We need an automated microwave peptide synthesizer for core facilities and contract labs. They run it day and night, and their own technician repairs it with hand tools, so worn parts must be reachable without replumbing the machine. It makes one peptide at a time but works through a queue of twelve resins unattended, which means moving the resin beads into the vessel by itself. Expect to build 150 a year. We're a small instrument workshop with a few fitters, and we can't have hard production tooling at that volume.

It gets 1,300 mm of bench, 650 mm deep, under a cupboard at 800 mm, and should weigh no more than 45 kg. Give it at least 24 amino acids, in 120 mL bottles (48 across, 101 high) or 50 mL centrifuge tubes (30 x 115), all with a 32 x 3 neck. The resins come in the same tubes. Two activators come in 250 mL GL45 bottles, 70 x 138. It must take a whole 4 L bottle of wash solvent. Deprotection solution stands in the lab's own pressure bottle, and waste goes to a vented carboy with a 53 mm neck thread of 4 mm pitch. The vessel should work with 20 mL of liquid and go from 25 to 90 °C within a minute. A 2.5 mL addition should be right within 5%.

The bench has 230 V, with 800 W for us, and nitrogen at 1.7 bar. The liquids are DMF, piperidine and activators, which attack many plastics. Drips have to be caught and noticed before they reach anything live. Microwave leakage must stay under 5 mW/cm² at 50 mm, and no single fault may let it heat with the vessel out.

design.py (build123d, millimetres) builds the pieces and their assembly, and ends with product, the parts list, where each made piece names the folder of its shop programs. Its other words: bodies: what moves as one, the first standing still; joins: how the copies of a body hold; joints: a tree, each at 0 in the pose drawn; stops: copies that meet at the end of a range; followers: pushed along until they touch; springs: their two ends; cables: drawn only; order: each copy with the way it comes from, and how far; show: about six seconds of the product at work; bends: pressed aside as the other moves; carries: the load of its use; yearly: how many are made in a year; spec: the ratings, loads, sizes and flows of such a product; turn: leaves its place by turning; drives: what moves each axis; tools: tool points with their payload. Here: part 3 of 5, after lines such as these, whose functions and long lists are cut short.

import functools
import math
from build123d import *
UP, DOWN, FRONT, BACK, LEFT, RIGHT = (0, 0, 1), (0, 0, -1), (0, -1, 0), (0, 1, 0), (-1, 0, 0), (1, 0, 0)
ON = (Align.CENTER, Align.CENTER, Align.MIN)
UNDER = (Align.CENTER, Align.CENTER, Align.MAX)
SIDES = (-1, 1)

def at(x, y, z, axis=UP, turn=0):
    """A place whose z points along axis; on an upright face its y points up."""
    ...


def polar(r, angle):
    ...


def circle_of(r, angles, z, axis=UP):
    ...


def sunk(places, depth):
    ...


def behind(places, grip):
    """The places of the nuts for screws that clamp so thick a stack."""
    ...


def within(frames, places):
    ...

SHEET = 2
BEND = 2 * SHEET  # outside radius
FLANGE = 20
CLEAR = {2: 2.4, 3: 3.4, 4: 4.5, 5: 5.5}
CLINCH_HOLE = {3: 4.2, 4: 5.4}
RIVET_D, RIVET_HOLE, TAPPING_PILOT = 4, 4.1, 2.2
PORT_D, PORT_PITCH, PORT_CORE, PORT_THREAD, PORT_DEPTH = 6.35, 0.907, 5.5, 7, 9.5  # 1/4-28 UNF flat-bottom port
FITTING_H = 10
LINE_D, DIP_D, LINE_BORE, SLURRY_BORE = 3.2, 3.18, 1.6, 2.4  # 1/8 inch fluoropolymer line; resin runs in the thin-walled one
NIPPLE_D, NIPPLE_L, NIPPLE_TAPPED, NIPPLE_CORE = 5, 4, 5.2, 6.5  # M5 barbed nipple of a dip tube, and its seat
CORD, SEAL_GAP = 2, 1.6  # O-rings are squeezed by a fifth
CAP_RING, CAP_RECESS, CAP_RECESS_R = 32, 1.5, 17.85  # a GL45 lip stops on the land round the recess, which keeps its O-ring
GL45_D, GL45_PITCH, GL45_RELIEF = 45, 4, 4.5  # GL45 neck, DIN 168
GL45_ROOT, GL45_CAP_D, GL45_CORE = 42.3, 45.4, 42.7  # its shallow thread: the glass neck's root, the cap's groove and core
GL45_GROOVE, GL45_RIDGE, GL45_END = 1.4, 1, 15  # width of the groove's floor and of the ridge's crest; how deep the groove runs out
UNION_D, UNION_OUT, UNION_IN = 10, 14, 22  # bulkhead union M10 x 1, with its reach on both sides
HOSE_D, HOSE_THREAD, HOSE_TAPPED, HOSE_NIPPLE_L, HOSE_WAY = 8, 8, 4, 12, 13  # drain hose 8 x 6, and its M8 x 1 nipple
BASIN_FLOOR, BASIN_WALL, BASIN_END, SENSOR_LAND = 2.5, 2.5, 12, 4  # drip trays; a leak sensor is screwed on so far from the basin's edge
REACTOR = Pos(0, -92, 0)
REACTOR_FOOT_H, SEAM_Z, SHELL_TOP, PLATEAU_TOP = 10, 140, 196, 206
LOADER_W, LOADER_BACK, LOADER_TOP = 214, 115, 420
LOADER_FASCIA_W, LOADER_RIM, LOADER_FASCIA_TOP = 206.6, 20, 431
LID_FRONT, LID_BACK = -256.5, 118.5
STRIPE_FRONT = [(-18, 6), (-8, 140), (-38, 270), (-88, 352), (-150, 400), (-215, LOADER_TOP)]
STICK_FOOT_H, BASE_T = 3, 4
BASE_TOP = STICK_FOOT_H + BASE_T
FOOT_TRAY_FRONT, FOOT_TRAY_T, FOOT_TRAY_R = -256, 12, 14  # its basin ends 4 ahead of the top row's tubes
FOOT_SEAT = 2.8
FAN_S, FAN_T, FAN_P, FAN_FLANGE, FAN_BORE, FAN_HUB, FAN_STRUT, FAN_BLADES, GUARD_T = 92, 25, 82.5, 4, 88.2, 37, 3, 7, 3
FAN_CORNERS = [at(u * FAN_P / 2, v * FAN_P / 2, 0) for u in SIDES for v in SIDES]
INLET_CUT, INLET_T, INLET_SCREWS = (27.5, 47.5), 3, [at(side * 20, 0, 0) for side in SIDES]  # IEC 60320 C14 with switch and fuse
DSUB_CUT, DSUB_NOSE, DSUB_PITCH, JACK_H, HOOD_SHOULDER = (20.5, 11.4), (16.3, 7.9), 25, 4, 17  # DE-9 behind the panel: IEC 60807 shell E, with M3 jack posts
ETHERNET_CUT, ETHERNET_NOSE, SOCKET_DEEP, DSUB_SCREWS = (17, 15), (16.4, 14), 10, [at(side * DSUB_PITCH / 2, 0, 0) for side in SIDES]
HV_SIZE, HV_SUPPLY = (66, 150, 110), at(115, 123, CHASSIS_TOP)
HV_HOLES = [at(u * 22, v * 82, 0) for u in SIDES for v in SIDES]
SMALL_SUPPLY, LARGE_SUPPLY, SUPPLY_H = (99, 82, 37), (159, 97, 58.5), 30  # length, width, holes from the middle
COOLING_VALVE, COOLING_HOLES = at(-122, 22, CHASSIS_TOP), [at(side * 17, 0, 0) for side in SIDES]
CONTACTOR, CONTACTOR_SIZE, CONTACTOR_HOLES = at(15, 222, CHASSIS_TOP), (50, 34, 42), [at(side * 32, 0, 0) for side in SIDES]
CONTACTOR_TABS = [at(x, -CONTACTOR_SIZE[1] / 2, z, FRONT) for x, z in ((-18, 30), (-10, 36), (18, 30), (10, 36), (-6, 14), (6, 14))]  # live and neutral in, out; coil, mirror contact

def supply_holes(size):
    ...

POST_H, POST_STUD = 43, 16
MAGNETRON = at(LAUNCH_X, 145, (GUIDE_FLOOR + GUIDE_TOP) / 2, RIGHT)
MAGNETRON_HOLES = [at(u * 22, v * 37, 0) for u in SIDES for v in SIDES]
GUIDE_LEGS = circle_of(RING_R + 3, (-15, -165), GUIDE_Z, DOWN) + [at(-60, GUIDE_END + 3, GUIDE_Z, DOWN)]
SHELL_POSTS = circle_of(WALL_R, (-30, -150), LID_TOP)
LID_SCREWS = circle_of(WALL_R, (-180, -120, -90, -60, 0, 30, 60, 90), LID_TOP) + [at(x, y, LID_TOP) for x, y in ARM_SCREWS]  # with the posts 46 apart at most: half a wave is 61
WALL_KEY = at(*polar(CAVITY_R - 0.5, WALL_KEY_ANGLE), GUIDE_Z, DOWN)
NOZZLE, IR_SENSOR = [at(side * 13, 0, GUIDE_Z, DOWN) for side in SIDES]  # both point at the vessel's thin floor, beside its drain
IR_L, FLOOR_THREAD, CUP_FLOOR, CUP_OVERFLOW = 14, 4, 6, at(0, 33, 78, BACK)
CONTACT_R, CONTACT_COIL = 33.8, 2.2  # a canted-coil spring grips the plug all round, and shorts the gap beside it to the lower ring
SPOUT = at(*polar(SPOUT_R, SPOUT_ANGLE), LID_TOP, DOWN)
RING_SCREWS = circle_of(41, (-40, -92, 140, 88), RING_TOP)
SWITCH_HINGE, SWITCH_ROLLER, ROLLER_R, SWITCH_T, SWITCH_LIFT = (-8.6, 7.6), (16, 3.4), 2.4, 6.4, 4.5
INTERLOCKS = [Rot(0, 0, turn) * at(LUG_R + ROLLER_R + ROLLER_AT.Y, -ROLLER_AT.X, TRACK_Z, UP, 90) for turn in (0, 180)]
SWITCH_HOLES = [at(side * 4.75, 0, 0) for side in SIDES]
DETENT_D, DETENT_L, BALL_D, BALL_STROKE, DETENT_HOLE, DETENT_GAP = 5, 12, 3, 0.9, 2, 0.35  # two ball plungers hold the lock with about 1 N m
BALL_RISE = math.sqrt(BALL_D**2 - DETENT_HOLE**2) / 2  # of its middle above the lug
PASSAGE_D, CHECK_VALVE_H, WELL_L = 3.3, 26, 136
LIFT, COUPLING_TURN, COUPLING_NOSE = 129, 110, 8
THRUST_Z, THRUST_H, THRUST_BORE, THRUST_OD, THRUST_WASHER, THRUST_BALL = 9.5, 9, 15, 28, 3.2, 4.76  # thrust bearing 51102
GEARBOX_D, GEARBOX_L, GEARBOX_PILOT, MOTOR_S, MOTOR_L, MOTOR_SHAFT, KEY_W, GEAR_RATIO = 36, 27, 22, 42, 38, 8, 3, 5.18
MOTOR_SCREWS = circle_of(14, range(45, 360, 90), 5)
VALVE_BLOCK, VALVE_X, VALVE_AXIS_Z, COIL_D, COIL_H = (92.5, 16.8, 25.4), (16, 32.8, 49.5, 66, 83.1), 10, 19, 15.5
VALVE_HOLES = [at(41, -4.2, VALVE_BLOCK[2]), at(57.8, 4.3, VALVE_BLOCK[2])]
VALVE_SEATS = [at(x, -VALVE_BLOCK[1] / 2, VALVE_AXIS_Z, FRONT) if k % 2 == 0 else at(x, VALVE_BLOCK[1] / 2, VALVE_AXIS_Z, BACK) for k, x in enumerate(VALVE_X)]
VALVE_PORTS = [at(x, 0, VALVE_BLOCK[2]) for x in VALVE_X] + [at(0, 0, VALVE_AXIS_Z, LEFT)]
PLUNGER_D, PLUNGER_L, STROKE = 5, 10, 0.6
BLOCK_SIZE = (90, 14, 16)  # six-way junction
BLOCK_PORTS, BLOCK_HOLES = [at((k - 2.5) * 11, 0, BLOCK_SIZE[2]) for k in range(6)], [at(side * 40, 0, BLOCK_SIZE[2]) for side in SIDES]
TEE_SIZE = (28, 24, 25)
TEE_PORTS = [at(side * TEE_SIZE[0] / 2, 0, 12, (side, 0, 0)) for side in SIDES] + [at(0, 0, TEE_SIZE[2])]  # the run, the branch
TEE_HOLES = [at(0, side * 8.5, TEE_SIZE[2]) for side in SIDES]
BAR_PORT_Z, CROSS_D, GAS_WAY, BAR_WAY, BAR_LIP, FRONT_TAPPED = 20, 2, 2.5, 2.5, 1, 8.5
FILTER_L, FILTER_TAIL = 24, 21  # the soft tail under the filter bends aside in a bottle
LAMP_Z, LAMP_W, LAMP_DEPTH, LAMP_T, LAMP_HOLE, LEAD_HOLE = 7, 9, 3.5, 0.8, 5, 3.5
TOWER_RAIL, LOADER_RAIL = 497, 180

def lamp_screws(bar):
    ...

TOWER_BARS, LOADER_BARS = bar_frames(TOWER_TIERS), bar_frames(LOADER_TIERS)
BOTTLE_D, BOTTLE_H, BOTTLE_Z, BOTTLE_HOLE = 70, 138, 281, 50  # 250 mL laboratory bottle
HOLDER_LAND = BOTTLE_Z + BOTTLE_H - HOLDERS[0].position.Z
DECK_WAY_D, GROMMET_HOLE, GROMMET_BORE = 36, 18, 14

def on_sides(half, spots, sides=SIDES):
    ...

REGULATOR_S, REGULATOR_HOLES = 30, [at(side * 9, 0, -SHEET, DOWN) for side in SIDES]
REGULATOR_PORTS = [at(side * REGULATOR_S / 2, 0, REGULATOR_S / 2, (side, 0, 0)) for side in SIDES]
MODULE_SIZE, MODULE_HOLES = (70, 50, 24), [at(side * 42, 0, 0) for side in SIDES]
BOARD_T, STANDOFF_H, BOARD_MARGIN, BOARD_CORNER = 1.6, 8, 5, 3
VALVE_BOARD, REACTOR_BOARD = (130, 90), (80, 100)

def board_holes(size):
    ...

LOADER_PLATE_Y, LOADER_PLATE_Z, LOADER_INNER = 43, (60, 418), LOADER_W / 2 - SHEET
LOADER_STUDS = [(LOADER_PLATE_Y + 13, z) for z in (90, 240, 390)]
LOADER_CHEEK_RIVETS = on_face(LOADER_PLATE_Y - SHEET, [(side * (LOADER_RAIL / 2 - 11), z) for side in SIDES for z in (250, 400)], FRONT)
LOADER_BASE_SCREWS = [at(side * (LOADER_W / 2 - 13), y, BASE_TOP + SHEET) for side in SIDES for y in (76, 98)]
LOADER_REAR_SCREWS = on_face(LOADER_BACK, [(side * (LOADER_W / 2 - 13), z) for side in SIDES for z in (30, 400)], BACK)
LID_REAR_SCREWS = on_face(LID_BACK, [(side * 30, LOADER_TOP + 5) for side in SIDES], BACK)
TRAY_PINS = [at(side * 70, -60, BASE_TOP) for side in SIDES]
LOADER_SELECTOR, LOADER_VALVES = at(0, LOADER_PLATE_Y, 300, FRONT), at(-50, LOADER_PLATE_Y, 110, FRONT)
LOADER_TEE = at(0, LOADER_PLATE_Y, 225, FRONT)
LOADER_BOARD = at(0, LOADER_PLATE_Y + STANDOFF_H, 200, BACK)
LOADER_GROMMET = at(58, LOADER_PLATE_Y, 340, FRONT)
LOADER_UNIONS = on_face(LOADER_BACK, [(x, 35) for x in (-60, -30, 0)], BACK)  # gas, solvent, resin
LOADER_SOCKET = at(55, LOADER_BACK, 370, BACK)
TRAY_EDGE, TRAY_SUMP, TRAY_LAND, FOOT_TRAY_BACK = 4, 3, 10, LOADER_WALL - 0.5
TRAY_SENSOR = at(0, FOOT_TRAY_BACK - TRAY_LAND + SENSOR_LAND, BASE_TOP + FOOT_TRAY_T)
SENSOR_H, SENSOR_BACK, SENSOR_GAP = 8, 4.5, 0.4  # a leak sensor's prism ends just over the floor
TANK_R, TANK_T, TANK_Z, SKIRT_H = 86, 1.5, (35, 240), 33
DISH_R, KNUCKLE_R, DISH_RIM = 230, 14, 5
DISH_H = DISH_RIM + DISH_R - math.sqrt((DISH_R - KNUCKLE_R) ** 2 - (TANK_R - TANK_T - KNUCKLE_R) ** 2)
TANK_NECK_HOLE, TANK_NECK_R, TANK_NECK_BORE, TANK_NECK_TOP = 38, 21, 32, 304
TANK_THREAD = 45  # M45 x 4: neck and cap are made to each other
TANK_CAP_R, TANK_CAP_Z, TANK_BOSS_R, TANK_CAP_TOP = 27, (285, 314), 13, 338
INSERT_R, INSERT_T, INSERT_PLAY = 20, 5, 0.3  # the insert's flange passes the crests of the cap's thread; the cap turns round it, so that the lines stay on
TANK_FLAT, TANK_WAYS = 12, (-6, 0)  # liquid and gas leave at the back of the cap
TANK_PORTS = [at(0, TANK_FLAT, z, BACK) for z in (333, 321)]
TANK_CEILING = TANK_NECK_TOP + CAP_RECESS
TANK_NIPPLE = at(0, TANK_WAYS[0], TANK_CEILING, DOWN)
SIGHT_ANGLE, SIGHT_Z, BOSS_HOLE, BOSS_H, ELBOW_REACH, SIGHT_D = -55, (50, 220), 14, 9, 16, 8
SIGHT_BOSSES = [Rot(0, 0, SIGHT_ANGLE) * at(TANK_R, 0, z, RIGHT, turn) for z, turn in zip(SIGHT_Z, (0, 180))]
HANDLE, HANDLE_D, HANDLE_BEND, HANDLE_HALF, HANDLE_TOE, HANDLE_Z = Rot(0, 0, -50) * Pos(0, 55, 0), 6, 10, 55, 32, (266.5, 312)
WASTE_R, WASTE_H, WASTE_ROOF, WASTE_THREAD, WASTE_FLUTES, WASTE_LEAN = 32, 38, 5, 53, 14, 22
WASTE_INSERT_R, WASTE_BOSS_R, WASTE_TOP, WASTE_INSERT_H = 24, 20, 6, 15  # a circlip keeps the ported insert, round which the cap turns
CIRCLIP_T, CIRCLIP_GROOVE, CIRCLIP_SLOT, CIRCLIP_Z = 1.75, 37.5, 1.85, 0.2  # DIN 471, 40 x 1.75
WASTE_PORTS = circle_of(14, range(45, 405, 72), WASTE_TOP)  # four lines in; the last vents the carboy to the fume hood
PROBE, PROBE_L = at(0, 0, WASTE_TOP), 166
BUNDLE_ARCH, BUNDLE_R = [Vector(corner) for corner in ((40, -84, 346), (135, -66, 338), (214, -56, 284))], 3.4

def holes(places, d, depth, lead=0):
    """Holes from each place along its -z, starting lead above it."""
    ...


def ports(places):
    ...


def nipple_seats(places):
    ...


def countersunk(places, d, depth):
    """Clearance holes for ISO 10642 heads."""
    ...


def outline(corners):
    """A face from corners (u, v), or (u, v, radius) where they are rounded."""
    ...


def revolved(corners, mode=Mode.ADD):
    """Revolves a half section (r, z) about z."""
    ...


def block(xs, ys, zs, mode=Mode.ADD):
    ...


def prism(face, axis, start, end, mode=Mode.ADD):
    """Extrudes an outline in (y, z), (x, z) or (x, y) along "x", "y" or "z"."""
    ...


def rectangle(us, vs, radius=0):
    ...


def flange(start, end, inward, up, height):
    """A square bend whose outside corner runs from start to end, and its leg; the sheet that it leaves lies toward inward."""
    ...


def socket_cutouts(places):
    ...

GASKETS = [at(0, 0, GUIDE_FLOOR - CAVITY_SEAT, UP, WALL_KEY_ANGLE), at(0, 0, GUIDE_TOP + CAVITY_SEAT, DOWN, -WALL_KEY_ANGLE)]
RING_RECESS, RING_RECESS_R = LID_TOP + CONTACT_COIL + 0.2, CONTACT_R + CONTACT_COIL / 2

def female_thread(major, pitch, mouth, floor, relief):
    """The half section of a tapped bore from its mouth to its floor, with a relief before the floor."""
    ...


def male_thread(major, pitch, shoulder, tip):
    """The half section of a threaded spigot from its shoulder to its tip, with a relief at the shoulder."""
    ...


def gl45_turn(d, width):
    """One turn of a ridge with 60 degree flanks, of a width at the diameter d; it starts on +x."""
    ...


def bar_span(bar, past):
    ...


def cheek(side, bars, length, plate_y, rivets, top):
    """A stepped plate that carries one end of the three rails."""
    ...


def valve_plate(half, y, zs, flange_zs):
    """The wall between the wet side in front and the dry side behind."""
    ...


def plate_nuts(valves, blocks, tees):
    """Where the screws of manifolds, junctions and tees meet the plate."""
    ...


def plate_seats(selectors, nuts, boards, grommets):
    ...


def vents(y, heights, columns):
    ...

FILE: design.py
def loader_side(side):
    outer, inward, low, back = side * LOADER_W / 2, (-side, 0, 0), BASE_TOP + BEND, LOADER_BACK - SHEET
    edge = [(STRIPE_FRONT[0][0] + 3, low)] + [(y + 3, z) for y, z in STRIPE_FRONT[1:-1]] + [(STRIPE_FRONT[-1][0] + 25, LOADER_TOP - 3)]
    with BuildPart() as panel:
        with BuildSketch(Plane.YZ.offset(outer)):
            with BuildLine():
                Spline(*edge)
                Polyline(edge[-1], (edge[-1][0], LOADER_TOP), (back - BEND, LOADER_TOP), (back - BEND, low), edge[0])
            make_face()
        extrude(amount=SHEET, dir=inward)
        flange((outer, LOADER_RIM + 4, BASE_TOP), (outer, back - 2 * BEND, BASE_TOP), UP, inward, FLANGE)
        flange((outer, back, low), (outer, back, LOADER_TOP), FRONT, inward, FLANGE + 2)
        holes(on_sides(LOADER_W / 2, LOADER_STUDS, [side]), 4, SHEET)
        holes([place for place in LOADER_BASE_SCREWS if place.position.X * side > 0], CLEAR[4], SHEET)
        holes(sunk([place for place in LOADER_REAR_SCREWS if place.position.X * side > 0], SHEET), CLINCH_HOLE[4], SHEET)
    return panel.part


def make_loader_left_side():
    return loader_side(-1)


def make_loader_right_side():
    return loader_side(1)


def make_loader_valve_plate():
    with BuildPart() as plate:
        valve_plate(LOADER_INNER, LOADER_PLATE_Y, LOADER_PLATE_Z, LOADER_PLATE_Z)
        plate_seats([LOADER_SELECTOR], plate_nuts([LOADER_VALVES], [], [LOADER_TEE]), [LOADER_BOARD], [LOADER_GROMMET])
        holes(sunk(LOADER_CHEEK_RIVETS, SHEET), RIVET_HOLE, SHEET)
        holes(on_sides(LOADER_INNER, LOADER_STUDS), CLEAR[4], SHEET)
    return plate.part


def make_loader_left_cheek():
    return cheek(-1, LOADER_BARS, LOADER_RAIL, LOADER_PLATE_Y, LOADER_CHEEK_RIVETS, LOADER_PLATE_Z[1])


def make_loader_right_cheek():
    return cheek(1, LOADER_BARS, LOADER_RAIL, LOADER_PLATE_Y, LOADER_CHEEK_RIVETS, LOADER_PLATE_Z[1])


def make_loader_rear_panel():
    half, tab, top = LOADER_W / 2, 40, LOADER_TOP + 9.8
    with BuildPart() as panel:
        prism(outline([(-half, BASE_TOP, 2), (half, BASE_TOP, 2), (half, LOADER_TOP, 2), (tab, LOADER_TOP, 2), (tab, top, 2), (-tab, top, 2), (-tab, LOADER_TOP, 2), (-half, LOADER_TOP, 2)]), "y", LOADER_BACK - SHEET, LOADER_BACK)
        vents(LOADER_BACK, (110, 300), 3)
        holes(LOADER_REAR_SCREWS, CLEAR[4], SHEET)
        holes(sunk(LID_REAR_SCREWS, LID_BACK - LOADER_BACK), CLINCH_HOLE[3], SHEET)
        holes(LOADER_UNIONS, UNION_D + 0.3, SHEET)
        socket_cutouts([LOADER_SOCKET])
    return panel.part


def make_loader_base():
    half = LOADER_W / 2
    with BuildPart() as base:
        prism(outline([(-half, FOOT_TRAY_FRONT + 2, FOOT_TRAY_R), (half, FOOT_TRAY_FRONT + 2, FOOT_TRAY_R), (half, LOADER_BACK, 2), (-half, LOADER_BACK, 2)]), "z", STICK_FOOT_H, BASE_TOP)
        holes(sunk(LOADER_BASE_SCREWS, SHEET) + TRAY_PINS, 4, BASE_T)
    return base.part


def foot_tray_plan(inset):
    return rectangle((inset - LOADER_W / 2, LOADER_W / 2 - inset), (FOOT_TRAY_FRONT + inset, FOOT_TRAY_BACK - inset), FOOT_TRAY_R - inset)


def make_foot_tray():
    top = BASE_TOP + FOOT_TRAY_T
    with BuildPart() as tray:
        prism(foot_tray_plan(0), "z", BASE_TOP, top)
        fillet(tray.edges().group_by(Axis.Z)[-1], TRAY_EDGE)
        prism(foot_tray_plan(TRAY_LAND), "z", top - TRAY_SUMP, top, Mode.SUBTRACT)
        holes(behind(TRAY_PINS, 0), 8, 5)
        holes([TRAY_SENSOR], TAPPING_PILOT, 9)
    return tray.part


# ======== Solvent tank and waste cap
def make_tank_shell():
    with BuildPart() as shell:
        revolved([(TANK_R - TANK_T, TANK_Z[0]), (TANK_R, TANK_Z[0]), (TANK_R, TANK_Z[1]), (TANK_R - TANK_T, TANK_Z[1])])
        holes(SIGHT_BOSSES, BOSS_HOLE + 0.4, 2 * TANK_T, 1)
    return shell.part

def make_tank_skirt():
    with BuildPart() as skirt:
        revolved([(TANK_R + 0.1, 0), (TANK_R + 0.1 + TANK_T, 0), (TANK_R + 0.1 + TANK_T, SKIRT_H), (TANK_R + 0.1, SKIRT_H)])
    return skirt.part


def dish_curve(grow):
    """A dished head from its pole, at z = 0, up to its rim: the crown arc, the knuckle arc and the rim, each by its points."""
    knee = math.degrees(math.asin((TANK_R - TANK_T - KNUCKLE_R) / (DISH_R - KNUCKLE_R)))
    centre = (TANK_R - TANK_T - KNUCKLE_R, DISH_H - DISH_RIM)
    crown = [(x, DISH_R + z) for x, z in (polar(DISH_R + grow, angle - 90) for angle in (0, knee / 2, knee))]
    knuckle = [(centre[0] + x, centre[1] + z) for x, z in (polar(KNUCKLE_R + grow, angle - 90) for angle in (knee, (knee + 90) / 2, 90))]
    return crown, knuckle, [knuckle[-1], (knuckle[-1][0], DISH_H)]


def make_tank_bottom():
    with BuildPart() as dish:
        with BuildSketch(Plane.XZ):
            with BuildLine():
                for grow in (0, TANK_T):
                    crown, knuckle, rim = dish_curve(grow)
                    ThreePointArc(*crown)
                    ThreePointArc(*knuckle)
                    Line(*rim)
                Line((0, 0), (0, -TANK_T))
                Line((TANK_R - TANK_T, DISH_H), (TANK_R, DISH_H))
            make_face()
        revolve(axis=Axis.Z)
    return dish.part


def make_tank_top():
    with BuildPart() as dish:
        add(make_tank_bottom())
        holes([at(0, 0, 5)], TANK_NECK_HOLE + 0.3, 10)
    return dish.part


NECK_SEAT = TANK_Z[1] + DISH_H - DISH_R + math.sqrt((DISH_R + TANK_T) ** 2 - (TANK_NECK_HOLE / 2) ** 2)


def make_tank_neck():
    bore = TANK_NECK_BORE / 2
    with BuildPart() as neck:
        revolved([(bore, NECK_SEAT - 3), (TANK_NECK_HOLE / 2, NECK_SEAT - 3), (TANK_NECK_HOLE / 2, NECK_SEAT), (TANK_NECK_R, NECK_SEAT), (TANK_NECK_R, TANK_CAP_Z[0] - 2), *male_thread(TANK_THREAD, GL45_PITCH, TANK_CAP_Z[0] - 2, TANK_NECK_TOP), (bore, TANK_NECK_TOP)])
    return neck.part


def make_tank_cap():
    (low, top), roof = TANK_CAP_Z, TANK_NECK_TOP + INSERT_T
    bore = female_thread(TANK_THREAD, GL45_PITCH, low, roof, GL45_RELIEF + INSERT_T) + [(TANK_BOSS_R + INSERT_PLAY, roof), (TANK_BOSS_R + INSERT_PLAY, top)]
    with BuildPart() as cap:
        revolved(bore[::-1] + [(TANK_CAP_R, low, 1.5), (TANK_CAP_R, top, 7)])
    return cap.part


def make_tank_insert():
    flange_top = TANK_NECK_TOP + INSERT_T
    with BuildPart() as insert:
        revolved([(0, TANK_CEILING), (CAP_RECESS_R, TANK_CEILING), (CAP_RECESS_R, TANK_NECK_TOP), (INSERT_R, TANK_NECK_TOP), (INSERT_R, flange_top), (TANK_BOSS_R, flange_top), (TANK_BOSS_R, TANK_CAP_TOP, 1.5), (0, TANK_CAP_TOP)])
        block((-8, 8), (TANK_FLAT, TANK_BOSS_R + 2), (TANK_CAP_Z[1] + 2, TANK_CAP_TOP), Mode.SUBTRACT)
        ports(TANK_PORTS)
        for port, y in zip(TANK_PORTS, TANK_WAYS):
            holes([port], CROSS_D, TANK_FLAT - y)
            holes([at(0, y, TANK_CEILING, DOWN)], GAS_WAY, port.position.Z + 2 - TANK_CEILING)
        nipple_seats([TANK_NIPPLE])
    return insert.part


def make_sight_boss():
    with BuildPart() as boss:
        revolved([(UNION_D / 2, -2.5), (BOSS_HOLE / 2, -2.5), (BOSS_HOLE / 2, 0), (10, 0), (10, BOSS_H - 1), (9, BOSS_H), (UNION_D / 2, BOSS_H)])
    return boss.part


def handle_corners():
    (low, high), half = HANDLE_Z, HANDLE_HALF
    return [(-HANDLE_TOE, 0, low), (-half, 0, low), (-half, 0, high), (half, 0, high), (half, 0, low), (HANDLE_TOE, 0, low)]


def make_tank_handle():
    with BuildPart() as handle:
        with BuildLine() as path:
            FilletPolyline(*handle_corners(), radius=HANDLE_BEND)
        with BuildSketch(Plane(handle_corners()[0], z_dir=LEFT)):
            Circle(HANDLE_D / 2)
        sweep(path=path.line)
    return handle.part


def make_waste_cap():
    bore = female_thread(WASTE_THREAD, GL45_PITCH, -WASTE_H, -WASTE_ROOF, 6 + INSERT_T) + [(WASTE_BOSS_R + INSERT_PLAY, -WASTE_ROOF), (WASTE_BOSS_R + INSERT_PLAY, 0)]
    with BuildPart() as cap:
        revolved(bore[::-1] + [(WASTE_R, -WASTE_H, 1), (WASTE_R, 0, 3)])
        holes(waste_flutes(), 6, WASTE_H / 2)
    return cap.part


def make_waste_insert():
    low, boss = WASTE_TOP - WASTE_INSERT_H, WASTE_BOSS_R
    groove = [(boss, CIRCLIP_Z), (CIRCLIP_GROOVE / 2, CIRCLIP_Z), (CIRCLIP_GROOVE / 2, CIRCLIP_Z + CIRCLIP_SLOT), (boss, CIRCLIP_Z + CIRCLIP_SLOT)]
    with BuildPart() as insert:
        revolved([(0, low), (WASTE_INSERT_R, low), (WASTE_INSERT_R, -WASTE_ROOF), (boss, -WASTE_ROOF), *groove, (boss, WASTE_TOP - 0.5), (boss - 0.5, WASTE_TOP), (0, WASTE_TOP)])
        ports(WASTE_PORTS)
        holes(WASTE_PORTS, PASSAGE_D, WASTE_INSERT_H)
        holes([PROBE], UNION_D, WASTE_INSERT_H)
    return insert.part


def waste_flutes():
    return circle_of(WASTE_R + 1.5, [360 * k / WASTE_FLUTES for k in range(WASTE_FLUTES)], -WASTE_H, DOWN)


# ======== Boards, bare
def bare_board(size):
    with BuildPart() as board:
        with BuildSketch():
            RectangleRounded(*size, BOARD_CORNER)
        extrude(amount=BOARD_T)
        holes(sunk(board_holes(size), -BOARD_T), 3.2, BOARD_T)
    return board.part


def make_valve_board():
    return bare_board(VALVE_BOARD)


def make_reactor_board():
    return bare_board(REACTOR_BOARD)


# ======== Bought parts, drawn to their catalogue sizes
@functools.cache
def screw(kind, d, length):
    """ISO 4762 "cap", ISO 7380 "button", ISO 10642 "flat" or ISO 4026 "set" screw."""
    r, tip, rim = d / 2, 0.12 * d, {2: 1.9, 3: 2.75, 4: 3.5, 6: 5}[d]
    head = {"cap": [(r, 0), (rim, 0), (rim, d, 0.08 * d), (0, d)],
            "button": [(r, 0), (0.95 * d, 0), (0.95 * d, 0.08 * d), (0.72 * d, 0.38 * d, 0.4 * d), (0.39 * d, 0.55 * d), (0, 0.55 * d)],
            "flat": [(r, -0.62 * d), (1.12 * d, 0), (0, 0)], "set": [(r, 0), (0, 0)]}[kind]
    with BuildPart() as part:
        revolved([(0, -length), (r - tip, -length), (r, tip - length)] + head)
        with BuildSketch(Plane.XY.offset(head[-1][1])):
            RegularPolygon({"cap": 0.4, "set": 0.25}.get(kind, 0.32) * d, 6, major_radius=False)
        extrude(amount=-0.4 * d, mode=Mode.SUBTRACT)
    return part.part


def hexagon(flats, low, high):
    with BuildSketch(Plane.XY.offset(low)) as sketch:
        RegularPolygon(flats / 2, 6, major_radius=False)
    extrude(sketch.sketch, high - low)


@functools.cache
def nut(d, flats, height):
    with BuildPart() as part:
        hexagon(flats, 0, height)
        holes([at(0, 0, height)], d, height)
    return part.part


def make_lock_nut():
    with BuildPart() as part:
        add(nut(4, 7, 3.2))
        revolved([(2, 3.2), (3.3, 3.2), (3.3, 4.5), (2.8, 5), (2, 5)])
    return part.part


@functools.cache
def tube(outside, inside, length):
    """From z = 0 down."""
    with BuildPart() as part:
        Cylinder(outside / 2, length, align=UNDER)
        if inside:
            holes([at(0, 0, 0)], inside, length)
    return part.part


def turned(corners):
    with BuildPart() as part:
        revolved(list(dict.fromkeys(corners)))
    return part.part


@functools.cache
def clinch_nut(d):
    shank, (body, high) = CLINCH_HOLE[d] / 2, {3: (3.15, 1.5), 4: (3.95, 2)}[d]
    return turned([(d / 2, -0.9), (shank, -0.9), (shank, 0), (body, 0), (body, high), (d / 2, high)])


def make_standoff():
    return turned([(1.5, 0), (2.1, 0), (2.1, STANDOFF_H), (1.5, STANDOFF_H)])


def make_stud():
    return turned([(0, 0), (2, 0), (2, 9.5), (1.5, 10), (0, 10)])


def make_rivet():
    r, grip = RIVET_D / 2, 2 * SHEET
    return turned([(0, 2.4), (2.2, 2.2, 2), (3.5, 0), (r, 0), (r, -grip), (3.5, -grip), (2.2, -grip - 2.2, 2), (0, -grip - 2.4)])


def make_tapping_screw():
    with BuildPart() as part:
        revolved([(0, -9.5), (0.3, -9.5), (1.45, -7.2), (1.45, 0), (2.75, 0), (2.75, 1.4), (1.8, 2.4), (0, 2.4)])
        for turn in (0, 90):
            with Locations(at(0, 0, 2.4, UP, turn)):
                Box(2.8, 0.6, 1.4, align=UNDER, mode=Mode.SUBTRACT)
    return part.part


def make_dowel():
    return turned([(0, 0), (1.2, 0), (1.5, 0.3), (1.5, 7.7), (1.2, 8), (0, 8)])


@functools.cache
def o_ring(bore):
    with BuildPart() as ring:
        Torus((bore + CORD) / 2, CORD / 2)
    return ring.part


def make_rubber_foot():
    return turned([(2.15, 0), (10, 0), (8.5, REACTOR_FOOT_H), (4.5, REACTOR_FOOT_H), (4.5, FOOT_SEAT), (2.15, FOOT_SEAT)])


def make_stick_foot():
    return turned([(0, 0), (6, 0), (5, -STICK_FOOT_H), (0, -STICK_FOOT_H)])


def make_post():
    with BuildPart() as post:
        hexagon(8, 0, POST_H)
        Cylinder(2, POST_STUD, align=UNDER)
        holes([at(0, 0, POST_H)], 4, 12)
    return post.part


def make_grommet():
    bore, seat = GROMMET_BORE / 2, GROMMET_HOLE / 2
    return turned([(bore, 2), (seat + 2, 2, 1), (seat + 2, 0), (seat, 0), (seat, -SHEET), (seat + 1.5, -SHEET), (seat + 1.5, -SHEET - 2, 1), (bore, -SHEET - 2)])


def port_end():
    """The half section of what goes into a 1/4-28 port, from its ferrule up."""
    return [(2.5, -PORT_DEPTH), (2.5, 1 - PORT_THREAD), (PORT_D / 2, 1 - PORT_THREAD), (PORT_D / 2, 2)]


@functools.cache
def fitting(bore=LINE_BORE):
    return turned([(bore / 2, -PORT_DEPTH), *port_end(), (4.5, 2), (4.5, FITTING_H - 1), (3.5, FITTING_H), (bore / 2, FITTING_H)])


def make_check_valve():
    """Relief valves have the same body."""
    with BuildPart() as valve:
        revolved([(LINE_BORE / 2, -PORT_DEPTH), *port_end(), (4.8, 2), (4.8, CHECK_VALVE_H), (LINE_BORE / 2, CHECK_VALVE_H)])
        ports([at(0, 0, CHECK_VALVE_H)])
    return valve.part


def make_coupling_socket():
    return turned([(LINE_BORE / 2, -PORT_DEPTH), *port_end(), (5.5, 2), (5.5, 3), (1.6, 3), (1.6, 3 - COUPLING_NOSE), (LINE_BORE / 2, 3 - COUPLING_NOSE)])


def make_drain_coupling():
    with BuildPart() as coupling:
        revolved([(0, 3 - COUPLING_NOSE), (1.57, 3 - COUPLING_NOSE), (1.57, 3), (5.5, 3), (5.5, 9), (4.5, 10), (0, 10)])
        with Locations(at(0, 0, 6, RIGHT)):
            Cylinder(3, 10, align=ON)
        holes([at(0, 0, -PORT_DEPTH, DOWN)], LINE_BORE, PORT_DEPTH + 6.5)
        holes([at(10, 0, 6, RIGHT)], LINE_BORE, 10)
    return coupling.part


def union(bore):
    r = UNION_D / 2
    with BuildPart() as part:
        revolved([(0, -UNION_IN), (4.2, -UNION_IN), (4.2, -14), (r, -14), (r, 0), (4.6, 0), (4.6, UNION_OUT - 1), (3.6, UNION_OUT), (0, UNION_OUT)])
        hexagon(13, 0, 4)
        holes([at(0, 0, UNION_OUT)], bore, UNION_OUT + UNION_IN)
    return part.part


def make_probe_socket():
    r = UNION_D / 2
    return turned([(1, -UNION_IN), (4, -UNION_IN), (4, -14), (r, -14), (r, 0), (9.5, 0), (9.5, 5, 1), (6, 5), (6, UNION_OUT, 1), (1, UNION_OUT)])


def make_sensor_socket():
    r = UNION_D / 2
    with BuildPart() as socket:
        revolved([(0, -14), (r, -14), (r, 0), (7.5, 0), (7.5, 8), (0, 8)])
        holes([at(0, 0, 8)], 8, 7)
    return socket.part


def make_sensor_plug():
    return turned([(0, 1), (4, 1), (4, 8), (7.5, 8), (7.5, 26, 2), (4, 32), (3, 48), (0, 48)])


def inline_part(d, length):
    r, end = d / 2, length / 2
    right = [(2.6, end), (r - 1.5, end - 1), (r - 1.5, end - 12), (r, end - 13), (r, 1), (r - 0.8, 0)]
    return turned([(LINE_D / 2 + 0.1, end), *right, *[(x, -z) for x, z in right[-2::-1]], (LINE_D / 2 + 0.1, -end)])


def make_thermowell():
    return turned([(0, 1 - WELL_L), (1, 1 - WELL_L), (1, 0), (DIP_D / 2, 0), (DIP_D / 2, -WELL_L, 0.8), (0, -WELL_L)])


def dip_tube(length, filtered=False, tail=0, bore=LINE_BORE):
    """A box spanner that fits the hexagon passes over the filter."""
    r, low = DIP_D / 2, length - tail
    frit = [(r, low - FILTER_L), (4, low - FILTER_L + 1), (4, low - 13), (r, low)] if filtered else []
    with BuildPart() as dip:
        revolved(list(dict.fromkeys([(0, -NIPPLE_L), (NIPPLE_D / 2, -NIPPLE_L), (NIPPLE_D / 2, 0), (r + 0.2, 0), (r + 0.2, 8), (r, 9), *frit, (r, length), (0, length)])))
        hexagon(9, 0, 4)
        holes([at(0, 0, length)], bore, length + NIPPLE_L)
    return dip.part


def make_hose_nipple():
    r = HOSE_THREAD / 2
    with BuildPart() as nipple:
        revolved([(0, -HOSE_TAPPED), (r, -HOSE_TAPPED), (r, 0), (3, 0), (3, 8), (3.5, 8), (2.8, HOSE_NIPPLE_L), (0, HOSE_NIPPLE_L)])
        hexagon(10, 0, 3)
        holes([at(0, 0, HOSE_NIPPLE_L)], 4.5, HOSE_NIPPLE_L + HOSE_TAPPED)
    return nipple.part


def make_contact_spring():
    with BuildPart() as spring:
        Torus(CONTACT_R, CONTACT_COIL / 2)
        Torus(CONTACT_R, CONTACT_COIL / 2 - 0.25, mode=Mode.SUBTRACT)
        Torus(CONTACT_R + 0.7, 0.55, mode=Mode.SUBTRACT)
    return spring.part


def make_circlip():
    inner, lug, gap = CIRCLIP_GROOVE / 2, 6, 5.6
    with BuildPart() as ring:
        with BuildSketch():
            with Locations((0, 0.9)):
                Circle(inner + 3.5)
            with Locations((0, -inner)):
                Rectangle(gap + 10, 2 * lug)
            Circle(inner + lug, mode=Mode.INTERSECT)
            Circle(inner, mode=Mode.SUBTRACT)
            with Locations((0, -inner)):
                Rectangle(gap, 3 * lug, mode=Mode.SUBTRACT)
            with Locations(*[polar(inner + lug - 2.5, -90 + side * 14) for side in SIDES]):
                Circle(1.25, mode=Mode.SUBTRACT)  # for the pliers
        extrude(amount=CIRCLIP_T)
    return ring.part


def make_cable_tie():
    r = BUNDLE_R + LINE_D / 2
    with BuildPart() as tie:
        Cylinder(r + 1, 2.5)
        block((-r - 3.6, -r), (-2.5, 2.5), (-2.35, 2.35))  # head
        Cylinder(r, 5, mode=Mode.SUBTRACT)
    return tie.part


def make_vent_nipple():
    return turned([(PASSAGE_D / 2, -PORT_DEPTH), *port_end(), (4.5, 2), (4.5, 6), (2.8, 6), (2.8, 11), (3.5, 11), (2.6, 17), (PASSAGE_D / 2, 17)])


def make_ball_plunger():
    r, lip = DETENT_D / 2, 0.2
    with BuildPart() as body:
        revolved([(0, -DETENT_L), (r - 0.4, -DETENT_L), (r, 0.4 - DETENT_L), (r, -0.4), (r - 0.4, 0), (1.46, 0), (1.46, -lip), (BALL_D / 2 + 0.05, -lip), (BALL_D / 2 + 0.05, -7.4), (0, -7.4)])
        block((-r, r), (-0.4, 0.4), (-DETENT_L, 0.9 - DETENT_L), Mode.SUBTRACT)
    return body.part


def make_detent_ball():
    with BuildPart() as ball:
        with Locations((0, 0, DETENT_GAP - BALL_RISE)):
            Sphere(BALL_D / 2)
    return ball.part


def make_bottle():
    """Its two turns of thread lie on the lower flank of the holder's groove."""
    r, neck, wall, mouth = BOTTLE_D / 2, GL45_ROOT / 2, 2.5, 15
    lip = [(neck, BOTTLE_H - 1), (neck - 1, BOTTLE_H), (mouth, BOTTLE_H)]
    with BuildPart() as bottle:
        revolved([(0, 0), (r, 0, 6), (r, 78, 30), (neck, 110, 10), *lip, (mouth, 111, 10), (r - wall, 77, 28), (r - wall, 3.5, 4), (0, 3.5)])
        for k in (2, 3):
            add(Pos(0, 0, BOTTLE_H - HOLDER_LAND + GL45_END - k * GL45_PITCH - 0.29) * gl45_turn(GL45_D, GL45_RIDGE))
    return bottle.part


def make_lamp_strip(bar):
    with BuildPart() as strip:
        block(bar_span(bar, 10), (LAMP_DEPTH - LAMP_T, LAMP_DEPTH), (LAMP_Z - 4, LAMP_Z + 4))
        with Locations(*[at(x, LAMP_DEPTH - LAMP_T, LAMP_Z, FRONT) for x in bar["xs"]]):
            Box(5, 5, 1.4, align=ON)
        holes(lamp_screws(bar), 3.2, LAMP_T)
    return strip.part


def make_fan_frame():
    with BuildPart() as frame:
        with BuildSketch(Plane.XY, Plane.XY.offset(FAN_T - FAN_FLANGE)):
            RectangleRounded(FAN_S, FAN_S, 4)
        extrude(amount=FAN_FLANGE)
        Cylinder(FAN_S / 2 - 0.2, FAN_T, align=ON)
        Cylinder(FAN_BORE / 2, FAN_T, align=ON, mode=Mode.SUBTRACT)
        Cylinder(FAN_HUB / 2, FAN_STRUT, align=ON)
        for turn in (0, 90):
            Box(FAN_BORE + 1, 4, FAN_STRUT, rotation=(0, 0, turn), align=ON)
        with Locations(*FAN_CORNERS):
            Cylinder(4.2, FAN_T, align=ON)
        holes(sunk(FAN_CORNERS, -FAN_T), 4.3, FAN_T)
    return frame.part


def make_fan_rotor():
    low, high, tip = FAN_STRUT + 0.4, FAN_T - 0.5, FAN_BORE / 2 - 1.2
    with BuildPart() as blade:
        for r, lean in ((FAN_HUB / 2 - 5, 50), (tip + 2, 30)):
            half = 0.45 * (high - low) / math.sin(math.radians(lean))
            with BuildSketch(Plane((r, 0, (low + high) / 2), (0, *polar(1, lean)), RIGHT)):
                with BuildLine():
                    ThreePointArc((-half, 0), (0, half * 0.14 + 1.1), (half, 0))
                    ThreePointArc((half, 0), (0, half * 0.14), (-half, 0))
                make_face()
        loft()
        Cylinder(tip, high, align=ON, mode=Mode.INTERSECT)
    with BuildPart() as rotor:
        revolved([(0, low), (FAN_HUB / 2, low), (FAN_HUB / 2, high, 1.5), (0, high)])
        with PolarLocations(0, FAN_BLADES):
            add(blade.part)
    return rotor.part


def make_fan_guard():
    with BuildPart() as guard:
        with BuildSketch():
            RectangleRounded(FAN_S, FAN_S, 4)
            for r in (44, 37, 30, 23, 16):
                Circle(r, mode=Mode.SUBTRACT)
                Circle(r - 5)
            for turn in (45, 135):
                Rectangle(FAN_S, 2.5, rotation=turn)
        extrude(amount=GUARD_T)
        holes(sunk(FAN_CORNERS, -GUARD_T), CLEAR[4], GUARD_T)
    return guard.part


def make_mains_inlet():
    with BuildPart() as inlet:
        prism(outline([(-15.5, -25.7, 2), (15.5, -25.7, 2), (26.5, 0, 5), (15.5, 25.7, 2), (-15.5, 25.7, 2), (-26.5, 0, 5)]), "z", 0, INLET_T)
        with BuildSketch():
            RectangleRounded(INLET_CUT[0] - 0.4, INLET_CUT[1] - 0.4, 2.3)
        extrude(amount=-24)
        prism(outline([(-12.3, -21.8), (12.3, -21.8), (12.3, -10.2), (7.3, -5.2), (-7.3, -5.2), (-12.3, -10.2)]), "z", INLET_T, -13.5, Mode.SUBTRACT)
        with Locations((-7, -15.5, -14), (7, -15.5, -14), (0, -11.5, -14)):
            Box(2, 4, 15.5, align=ON)  # pins
        prism(outline([(-8.8, INLET_T), (8.8, INLET_T), (8.8, INLET_T + 1), (0, INLET_T + 1), (-8.8, INLET_T + 3.5)]), "y", 7.7, 20.3)  # rocker
        block((-11.5, 11.5), (-3.2, 3.8), (INLET_T, INLET_T + 0.6))  # fuse drawer
        with Locations(*[(x, y, -24) for x, y in INLET_TABS]):
            Box(0.8, 4.8, 8, align=UNDER)
        countersunk(sunk(INLET_SCREWS, -INLET_T), 3, INLET_T)
    return inlet.part


INLET_TABS = [(-4, 17.5), (4, 17.5), (0, -11.5)]  # switched live and neutral, earth


def panel_socket(nose, wall):
    """A data socket behind a panel; the origin is on the panel's outside."""
    x, y = nose[0] / 2, nose[1] / 2
    with BuildPart() as socket:
        prism(rectangle((-15.5, 15.5), (-y - 2.3, y + 2.3), 1), "z", -SHEET, -SHEET - 4)
        prism(rectangle((-x, x), (-y, y), 1.5), "z", -SHEET - SOCKET_DEEP, JACK_H)
        if wall:
            prism(rectangle((wall - x, x - wall), (wall - y, y - wall), 1), "z", -SHEET, JACK_H, Mode.SUBTRACT)
        holes(sunk(DSUB_SCREWS, SHEET), 3, 4)
    return socket.part


def make_jack_post():
    with BuildPart() as post:
        hexagon(4.75, 0, JACK_H)
        Cylinder(1.5, SHEET + 3.5, align=UNDER)
        holes([at(0, 0, JACK_H)], 3, JACK_H - 0.5)
    return post.part


def make_data_plug():
    x, y = DSUB_NOSE[0] / 2 + 0.05, DSUB_NOSE[1] / 2 + 0.05
    right = [(15.5, JACK_H), (15.5, HOOD_SHOULDER), (9, HOOD_SHOULDER), (9, 28, 3), (6, 36, 2)]
    with BuildPart() as plug:
        prism(rectangle((-x - 0.7, x + 0.7), (-y - 0.7, y + 0.7), 2.2), "z", 0.1 - SHEET, JACK_H)  # the shell goes over the socket's nose
        prism(rectangle((-x, x), (-y, y), 1.5), "z", 0.1 - SHEET, JACK_H, Mode.SUBTRACT)
        prism(outline(right + [(-c[0], *c[1:]) for c in right[::-1]]), "y", -7.5, 7.5)
        holes(sunk(DSUB_SCREWS, -HOOD_SHOULDER), 3.2, HOOD_SHOULDER - JACK_H)
    return plug.part


def make_contactor():
    with BuildPart() as contactor:
        Box(CONTACTOR_SIZE[0] + 26, 16, SHEET, align=ON)
        Box(*CONTACTOR_SIZE, align=ON)
        with Locations(*CONTACTOR_TABS):
            Box(4, 7, 4, align=ON)  # shrouded tabs
        holes(sunk(CONTACTOR_HOLES, -SHEET), CLEAR[4], SHEET)
    return contactor.part


def supply_terminal(size, k):
    """Terminal k of a supply: live, neutral, earth, minus, plus."""
    return at(size[0] / 2, (k - 2) * 9.5, 10, RIGHT)


def power_supply(size):
    length, width = size[:2]
    with BuildPart() as supply:
        block((-length / 2, length / 2 - 17), (-width / 2, width / 2), (0, SUPPLY_H))
        block((length / 2 - 17, length / 2), (-width / 2, width / 2), (0, 5))
        block((length / 2 - 14, length / 2), (-25, 25), (5, 17))
        with Locations((-8.5, 0, SUPPLY_H)):
            with GridLocations(9, 0, int(length - 30) // 9, 1):
                Box(3, width - 20, 2, mode=Mode.SUBTRACT)  # vents
        holes([at(length / 2 - 7, (k - 2) * 9.5, 17) for k in range(5)], 6.5, 2)
        holes(behind(supply_holes(size), 0), 3, 4)
    return supply.part


def make_high_voltage_supply():
    width, length, height = HV_SIZE
    with BuildPart() as supply:
        Box(width, length + 26, SHEET, align=ON)
        Box(width, length, height, align=ON)
        with Locations((0, 0, height)):
            with GridLocations(9, 0, 6, 1):
                Box(4, length, 16, mode=Mode.SUBTRACT)  # fins
        holes(sunk(HV_HOLES, -SHEET), CLEAR[4], SHEET)
    return supply.part


def make_magnetron():
    with BuildPart() as magnetron:
        Box(60, 84, SHEET, align=ON)
        block((-40, 40), (-32, 32), (SHEET, 62))  # yoke
        block((-40, 40), (-30, 30), (4, 60), Mode.SUBTRACT)
        with Locations(*[(0, 0, z) for z in range(18, 47, 7)]):
            Box(76, 60, 1)  # fins
        revolved([(0, -30), (7.5, -30, 2), (7.5, -8), (9.5, -8), (9.5, 4), (27, 4), (27, 13), (19, 13), (19, 51), (27, 51), (27, 60), (0, 60)])  # antenna, magnets, anode
        block((-30, 30), (-30, 30), (62, 90))  # filter box
        with Locations(at(0, 30, 76, BACK)):
            Cylinder(8, 8, align=ON)  # thermal cut-out
        holes(sunk(MAGNETRON_HOLES, -SHEET), CLEAR[4], SHEET)
    return magnetron.part


def make_cooling_valve():
    with BuildPart() as valve:
        Box(44, 20, SHEET, align=ON)
        Box(20, 20, 20, align=ON)
        Cylinder(9.5, 42, align=ON)
        with Locations(at(0, 0, 11, FRONT)):
            Cylinder(4.5, 40)  # push-in ports
        holes([at(0, -20, 11, FRONT)], LINE_BORE, 40)
        holes(sunk(COOLING_HOLES, -SHEET), CLEAR[4], SHEET)
    return valve.part


def make_cooling_nozzle():
    with BuildPart() as nozzle:
        revolved([(0, -FLOOR_THREAD), (2.5, -FLOOR_THREAD), (2.5, 0), (4.5, 0), (4.5, 14), (0, 14)])
        with Locations(at(0, 0, 9, LEFT)):
            Cylinder(4, 12, align=ON)
        holes([at(0, 0, -FLOOR_THREAD, DOWN)], LINE_BORE, FLOOR_THREAD + 9.5)
        holes([at(-12, 0, 9, LEFT)], LINE_BORE, 12)
    return nozzle.part


def barrel_sensor(d, thread, body, length):
    with BuildPart() as sensor:
        revolved([(0, -thread), (d / 2, -thread), (d / 2, 0), (body / 2, 0), (body / 2, length, 1), (0, length)])
    return sensor.part


def make_pressure_sensor():
    return turned([(0, -PORT_DEPTH), *port_end(), (5.5, 2), (5.5, 11), (8, 14), (8, 30, 1), (0, 30)])


def make_switch_case():
    with BuildPart() as case:
        prism(rectangle((-9.9, 9.9), (-2.9, 6.9), 0.5), "z", 0, SWITCH_T)
        with Locations(*[(x, -6, SWITCH_T / 2) for x in (-8, 0.8, 8)]):
            Box(0.5, 6.4, 3.2)
        holes(sunk(SWITCH_HOLES, -SWITCH_T), 2.35, SWITCH_T)
    return case.part


def make_switch_lever():
    reach, rise = SWITCH_ROLLER
    with BuildPart() as lever:
        with Locations(at(*SWITCH_HINGE, SWITCH_T / 2, UP, SWITCH_LIFT)):
            Cylinder(0.65, 3.6)
            with Locations((reach / 2, 0)):
                Box(reach, 0.3, 3.6)
            with Locations((reach, rise / 2)):
                Box(2, rise + 0.3, 3.6)
            with Locations((reach, rise)):
                Cylinder(ROLLER_R, 3)
    return lever.part


def make_gear_motor():
    with BuildPart() as motor:
        revolved([(0, -GEARBOX_L), (GEARBOX_D / 2, -GEARBOX_L), (GEARBOX_D / 2, 0), (GEARBOX_PILOT / 2, 0), (GEARBOX_PILOT / 2, 2), (MOTOR_SHAFT / 2 + 0.05, 2), (MOTOR_SHAFT / 2 + 0.05, -10), (0, -10)])
        prism(rectangle((-MOTOR_S / 2, MOTOR_S / 2), (-MOTOR_S / 2, MOTOR_S / 2), 5), "z", -GEARBOX_L, -GEARBOX_L - MOTOR_L)
        holes(sunk(MOTOR_SCREWS, 5), 3, 7)
    return motor.part


def make_gear_motor_shaft():
    with BuildPart() as shaft:
        revolved([(0, -9.9), (MOTOR_SHAFT / 2, -9.9), (MOTOR_SHAFT / 2, 19.5), (MOTOR_SHAFT / 2 - 0.5, 20), (0, 20)])
        block((2, MOTOR_SHAFT / 2 + 1.2), (-KEY_W / 2, KEY_W / 2), (6, 18))
    return shaft.part


def thrust_washer(bore, low, play=0.01):
    with BuildPart() as washer:
        revolved([(bore / 2, low), (THRUST_OD / 2, low), (THRUST_OD / 2, low + THRUST_WASHER), (bore / 2, low + THRUST_WASHER)])
        with Locations((0, 0, THRUST_H / 2)):
            Torus((THRUST_BORE + THRUST_OD) / 4, THRUST_BALL / 2 + play, mode=Mode.SUBTRACT)  # raceway
    return washer.part


def make_thrust_housing_washer():
    """The washer that stands still, with the balls in their cage."""
    with BuildPart() as balls:
        add(thrust_washer(THRUST_BORE + 1, 0, -0.1))
        with Locations((0, 0, THRUST_H / 2)):
            Cylinder(THRUST_OD / 2 - 0.5, 1.6)
            Cylinder(THRUST_BORE / 2 + 0.5, 1.6, mode=Mode.SUBTRACT)  # cage
            Torus((THRUST_BORE + THRUST_OD) / 4, THRUST_BALL / 2)  # the row of balls
    return balls.part


def make_valve_manifold():
    length, width, height = VALVE_BLOCK
    with BuildPart() as manifold:
        block((0, length), (-width / 2, width / 2), (0, height))
        block((length, length + 8), (-7, 7), (VALVE_AXIS_Z - 4, VALVE_AXIS_Z + 4))  # header of the coil leads
        with Locations(*VALVE_SEATS):
            Cylinder(COIL_D / 2, COIL_H, align=ON)
        with Locations(*behind(VALVE_SEATS, width)):
            Box(12.5, 18, 4.5, align=ON)  # nut plates
        ports(VALVE_PORTS)
        holes(VALVE_PORTS[-1:], LINE_BORE, VALVE_X[-1] + 1)  # common bore
        holes(VALVE_PORTS[:-1], LINE_BORE, PORT_DEPTH + 3)
        holes(sunk(VALVE_SEATS, -PLUNGER_L - STROKE), PLUNGER_D + 0.1, PLUNGER_L + STROKE)
        holes(VALVE_SEATS, LINE_BORE, width / 2)  # orifices
        for seat in VALVE_SEATS:
            holes([seat * Pos(0, 3, 1.5)], LINE_BORE, width / 2 + 1.5)
        holes(VALVE_HOLES, CLEAR[3], height)
    return manifold.part


def make_junction():
    with BuildPart() as junction:
        Box(*BLOCK_SIZE, align=ON)
        ports(BLOCK_PORTS)
        holes(BLOCK_PORTS, LINE_BORE, PORT_DEPTH + 3)
        holes([BLOCK_PORTS[0] * at(-1, 0, -PORT_DEPTH - 3, LEFT)], LINE_BORE, BLOCK_PORTS[-1].position.X * 2 + 2)
        holes(BLOCK_HOLES, CLEAR[3], BLOCK_SIZE[2])
    return junction.part


def make_tee():
    with BuildPart() as tee:
        Box(*TEE_SIZE, align=ON)
        ports(TEE_PORTS)
        holes(TEE_PORTS[:1], SLURRY_BORE, TEE_SIZE[0])
        holes(TEE_PORTS[2:], LINE_BORE, TEE_SIZE[2] - TEE_PORTS[0].position.Z)
        holes(TEE_HOLES, CLEAR[3], TEE_SIZE[2])
    return tee.part


def make_plunger():
    return turned([(0, 0), (PLUNGER_D / 2, 0), (PLUNGER_D / 2, PLUNGER_L), (0, PLUNGER_L)])


def make_regulator():
    with BuildPart() as regulator:
        Box(REGULATOR_S, REGULATOR_S, REGULATOR_S, align=ON)
        revolved([(0, REGULATOR_S), (13, REGULATOR_S), (10, 48), (12, 48), (12, 64, 2), (0, 64)])
        block((-4, 4), (-0.6, 0.6), (62, 64), Mode.SUBTRACT)  # screwdriver slot
        ports(REGULATOR_PORTS)
        holes(REGULATOR_PORTS[:1], LINE_BORE, REGULATOR_S)
        holes(sunk(REGULATOR_HOLES, SHEET), 3, 8)
    return regulator.part


def make_module():
    length, width, height = MODULE_SIZE
    with BuildPart() as module:
        Box(length + 26, 20, SHEET, align=ON)
        prism(rectangle((-length / 2, length / 2), (-width / 2, width / 2), 4), "z", 0, height)
        holes(sunk(MODULE_HOLES, -SHEET), CLEAR[4], SHEET)
    return module.part


def make_earth_tag():
    with BuildPart() as tag:
        Cylinder(4, 1, align=ON)
        block((0, 16), (-2, 2), (0, 1))
        block((9, 16), (-2, 2), (0, 4))
        holes([at(0, 0, 1)], 4.3, 1)
    return tag.part


def leak_sensor(depth):
    """Its prism hangs in a basin of this depth."""
    with BuildPart() as sensor:
        prism(outline([(-13, SENSOR_H), (-10, 0), (10, 0), (13, SENSOR_H)]), "y", -SENSOR_LAND - 7, SENSOR_BACK)
        with Locations((0, -SENSOR_LAND - 3.5, 0)):
            Cone(0.5, 2.5, depth - SENSOR_GAP, align=UNDER)
        holes([at(0, 0, SENSOR_H)], 6.5, SENSOR_H - SHEET)
        holes([at(0, 0, SHEET)], CLEAR[3], SHEET)
    return sensor.part


def make_cable_clip():
    with BuildPart() as clip:
        block((-10, 10), (-16, 16), (0, 2))
        block((-6, 6), (-8, 8), (2, 12))
        holes([at(0, 8, 7, BACK)], 6, 16)
    return clip.part


def make_sight_elbow():
    r = UNION_D / 2
    with BuildPart() as elbow:
        revolved([(0, -8), (r, -8), (r, 0), (6, 0), (6, ELBOW_REACH), (0, ELBOW_REACH)])
        hexagon(14, 0, 5)
        with Locations(at(0, -8, ELBOW_REACH, BACK)):
            Cylinder(7, 30, align=ON)
        holes([at(0, 22, ELBOW_REACH, BACK)], SIGHT_D, 12)
        holes([at(0, 22, ELBOW_REACH, BACK)], 5, 24)
        holes([at(0, 0, -8, DOWN)], 5, ELBOW_REACH + 8)
    return elbow.part


def make_level_probe():
    r = UNION_D / 2
    return turned([(0, 6), (3, 6), (3, 0), (r, 0), (r, -WASTE_INSERT_H), (7, -WASTE_INSERT_H), (7, 30 - PROBE_L), (8, 28 - PROBE_L), (8, 4 - PROBE_L), (4, -PROBE_L), (0, -PROBE_L)])


# ======== Where every copy sits, in the order in which it goes in
PLACES, JOINS, BODIES = {}, [], {"frame": []}


def xyz(vector):
    return [round(value, 3) for value in vector]


def axis_of(place):
    return place.z_axis.direction


def copies(name, places):
    """The names of a piece's copies at these places."""
    return [f"{name}-{PLACES[name].index(place) + 1}" for place in places]


def fit(name, places, way=None, travel=30, join=None, body=None, **how):
    """Adds copies of a piece, and gives the steps that put them in: from way, or along each place's own z (-1: against it)."""
    PLACES.setdefault(name, []).extend(places)
    steps = {}
    for copy, place in zip(copies(name, places), places):
        steps.setdefault(tuple(xyz(way if isinstance(way, tuple) else axis_of(place) * (way or 1))), []).append(copy)
        if join:
            JOINS.append([copy, *join])
        if body:
            BODIES.setdefault(body, []).append(copy)
    return [{"put": names, "from": list(side), "travel": travel, **how} for side, names in steps.items()]


def last(name):
    return f"{name}-{len(PLACES[name])}"


def together(*parts):
    """The parts of one bought unit go in as one."""
    return [{**parts[0][0], "put": [copy for steps in parts for step in steps for copy in step["put"]]}]


def aside(name, steps, way=UP, travel=60, **how):
    """What is built aside first, and then put in whole."""
    return [{"group": name, "steps": steps}, {"put": ["@" + name], "from": xyz(way), "travel": travel, **how}]


def screws(kind, d, length, places, **how):
    return fit(f"{kind} screw M{d}x{length}", places, travel=length + 2, **how)


def clinched(name, places):
    """Clinch nuts, studs and standoffs of the sheet that went in last."""
    sheet = next(copy for copy in SHEETS[::-1])
    return fit(name, places, 1 if "nut" in name else -1, 12, (sheet, "press"))

SHEETS = []


def sheet_piece(name, place, way=None, travel=60):
    steps = fit(name, [place], way, travel)
    SHEETS.append(last(name))
    return steps


def fittings(places, name="Fitting", **how):
    return fit(name, places, travel=12, **how)


def unions(places, grip=SHEET, resin=None):
    """The union of this number carries resin."""
    steps = fit("Union", [place for k, place in enumerate(places) if k != resin], travel=UNION_IN + 2)
    steps += [] if resin is None else fit("Wide union", [places[resin]], travel=UNION_IN + 2)
    return steps + fit("Nut M10x1", behind(places, grip), travel=UNION_IN)


def past(port):
    """The port at the far end of a check or relief valve."""
    return port * Pos(0, 0, CHECK_VALVE_H)


def ported(sockets, others=None, plain="Fitting"):
    """Fills ports with fittings; others names what goes into a port instead, by the port's number."""
    kinds = [(others or {}).get(k, plain) for k in range(len(sockets))]
    steps = [step for kind in dict.fromkeys(kinds) for step in fittings([port for port, each in zip(sockets, kinds) if each == kind], kind)]
    return steps + fittings([past(port) for port, kind in zip(sockets, kinds) if kind.endswith("valve")])


def plugs(*numbers):
    return dict.fromkeys(numbers, "Plug")


def on_studs(name, place, feet):
    return fit(name, [place]) + fit("Nut M4", sunk(within([place], feet), -SHEET), travel=10)


def earth(place):
    return fit("Earth tag", [place], travel=12) + fit("Lock nut", sunk([place], -1), travel=10)


def board(name, place, size):
    return fit(name, [place]) + screws("Button", 3, 6, sunk(within([place], board_holes(size)), -BOARD_T))


def supply(name, place, size):
    return fit(name, [place]) + screws("Button", 3, 5, behind(within([place], supply_holes(size)), SHEET))


def mains_inlet(place):
    seats = within([place], INLET_SCREWS)
    return fit("Mains inlet", [place], travel=40) + screws("Flat", 3, 8, sunk(seats, -INLET_T))


def data_sockets(places):
    return fit("Data socket", places, -1, 20) + fit("Jack post", within(places, DSUB_SCREWS), travel=8)


def leak_watch(name, place):
    return fit(name, [place]) + fit("Tapping screw", sunk([place], -SHEET), travel=20)


def build_cavity():
    def here(places):
        return within([REACTOR], places)

    steps = fit("Waveguide", [REACTOR]) + fit("Locating pin", here(behind([WALL_KEY], 0)), DOWN, 10, ("Waveguide-1", "press"))
    steps += fit("Cavity gasket", here(GASKETS[:1]), UP, 100) + fit("Cavity wall", [REACTOR], travel=100) + fit("Cavity liner", [REACTOR], travel=100) + fit("Cavity gasket", here(GASKETS[1:]), UP)
    steps += fit("Guide lid", [REACTOR]) + screws("Cap", 4, 16, here(LID_SCREWS))
    steps += fit("Bushing", [REACTOR]) + fit("Contact spring", here([at(0, 0, RING_RECESS - CONTACT_COIL / 2)])) + fit("Lower ring", [REACTOR]) + fit("Hose nipple", here([SPOUT]), travel=10)
    for k, switch in enumerate(here(INTERLOCKS)):
        steps += together(fit("Interlock switch", [switch]), fit("Interlock lever", [switch], body=f"interlock lever {k + 1}"))
        steps += screws("Cap", 2, 10, sunk(within([switch], SWITCH_HOLES), -SWITCH_T))
    steps += fit("Upper ring", [REACTOR]) + screws("Flat", 4, 25, here(RING_SCREWS))
    steps += fit("Magnetron", here([MAGNETRON]), travel=40) + screws("Cap", 4, 10, sunk(within(here([MAGNETRON]), MAGNETRON_HOLES), -SHEET))
    steps += fit("Cooling nozzle", here([NOZZLE])) + fit("Infrared sensor", here([IR_SENSOR]))
    return steps + fit("Post", here(GUIDE_LEGS + SHELL_POSTS))
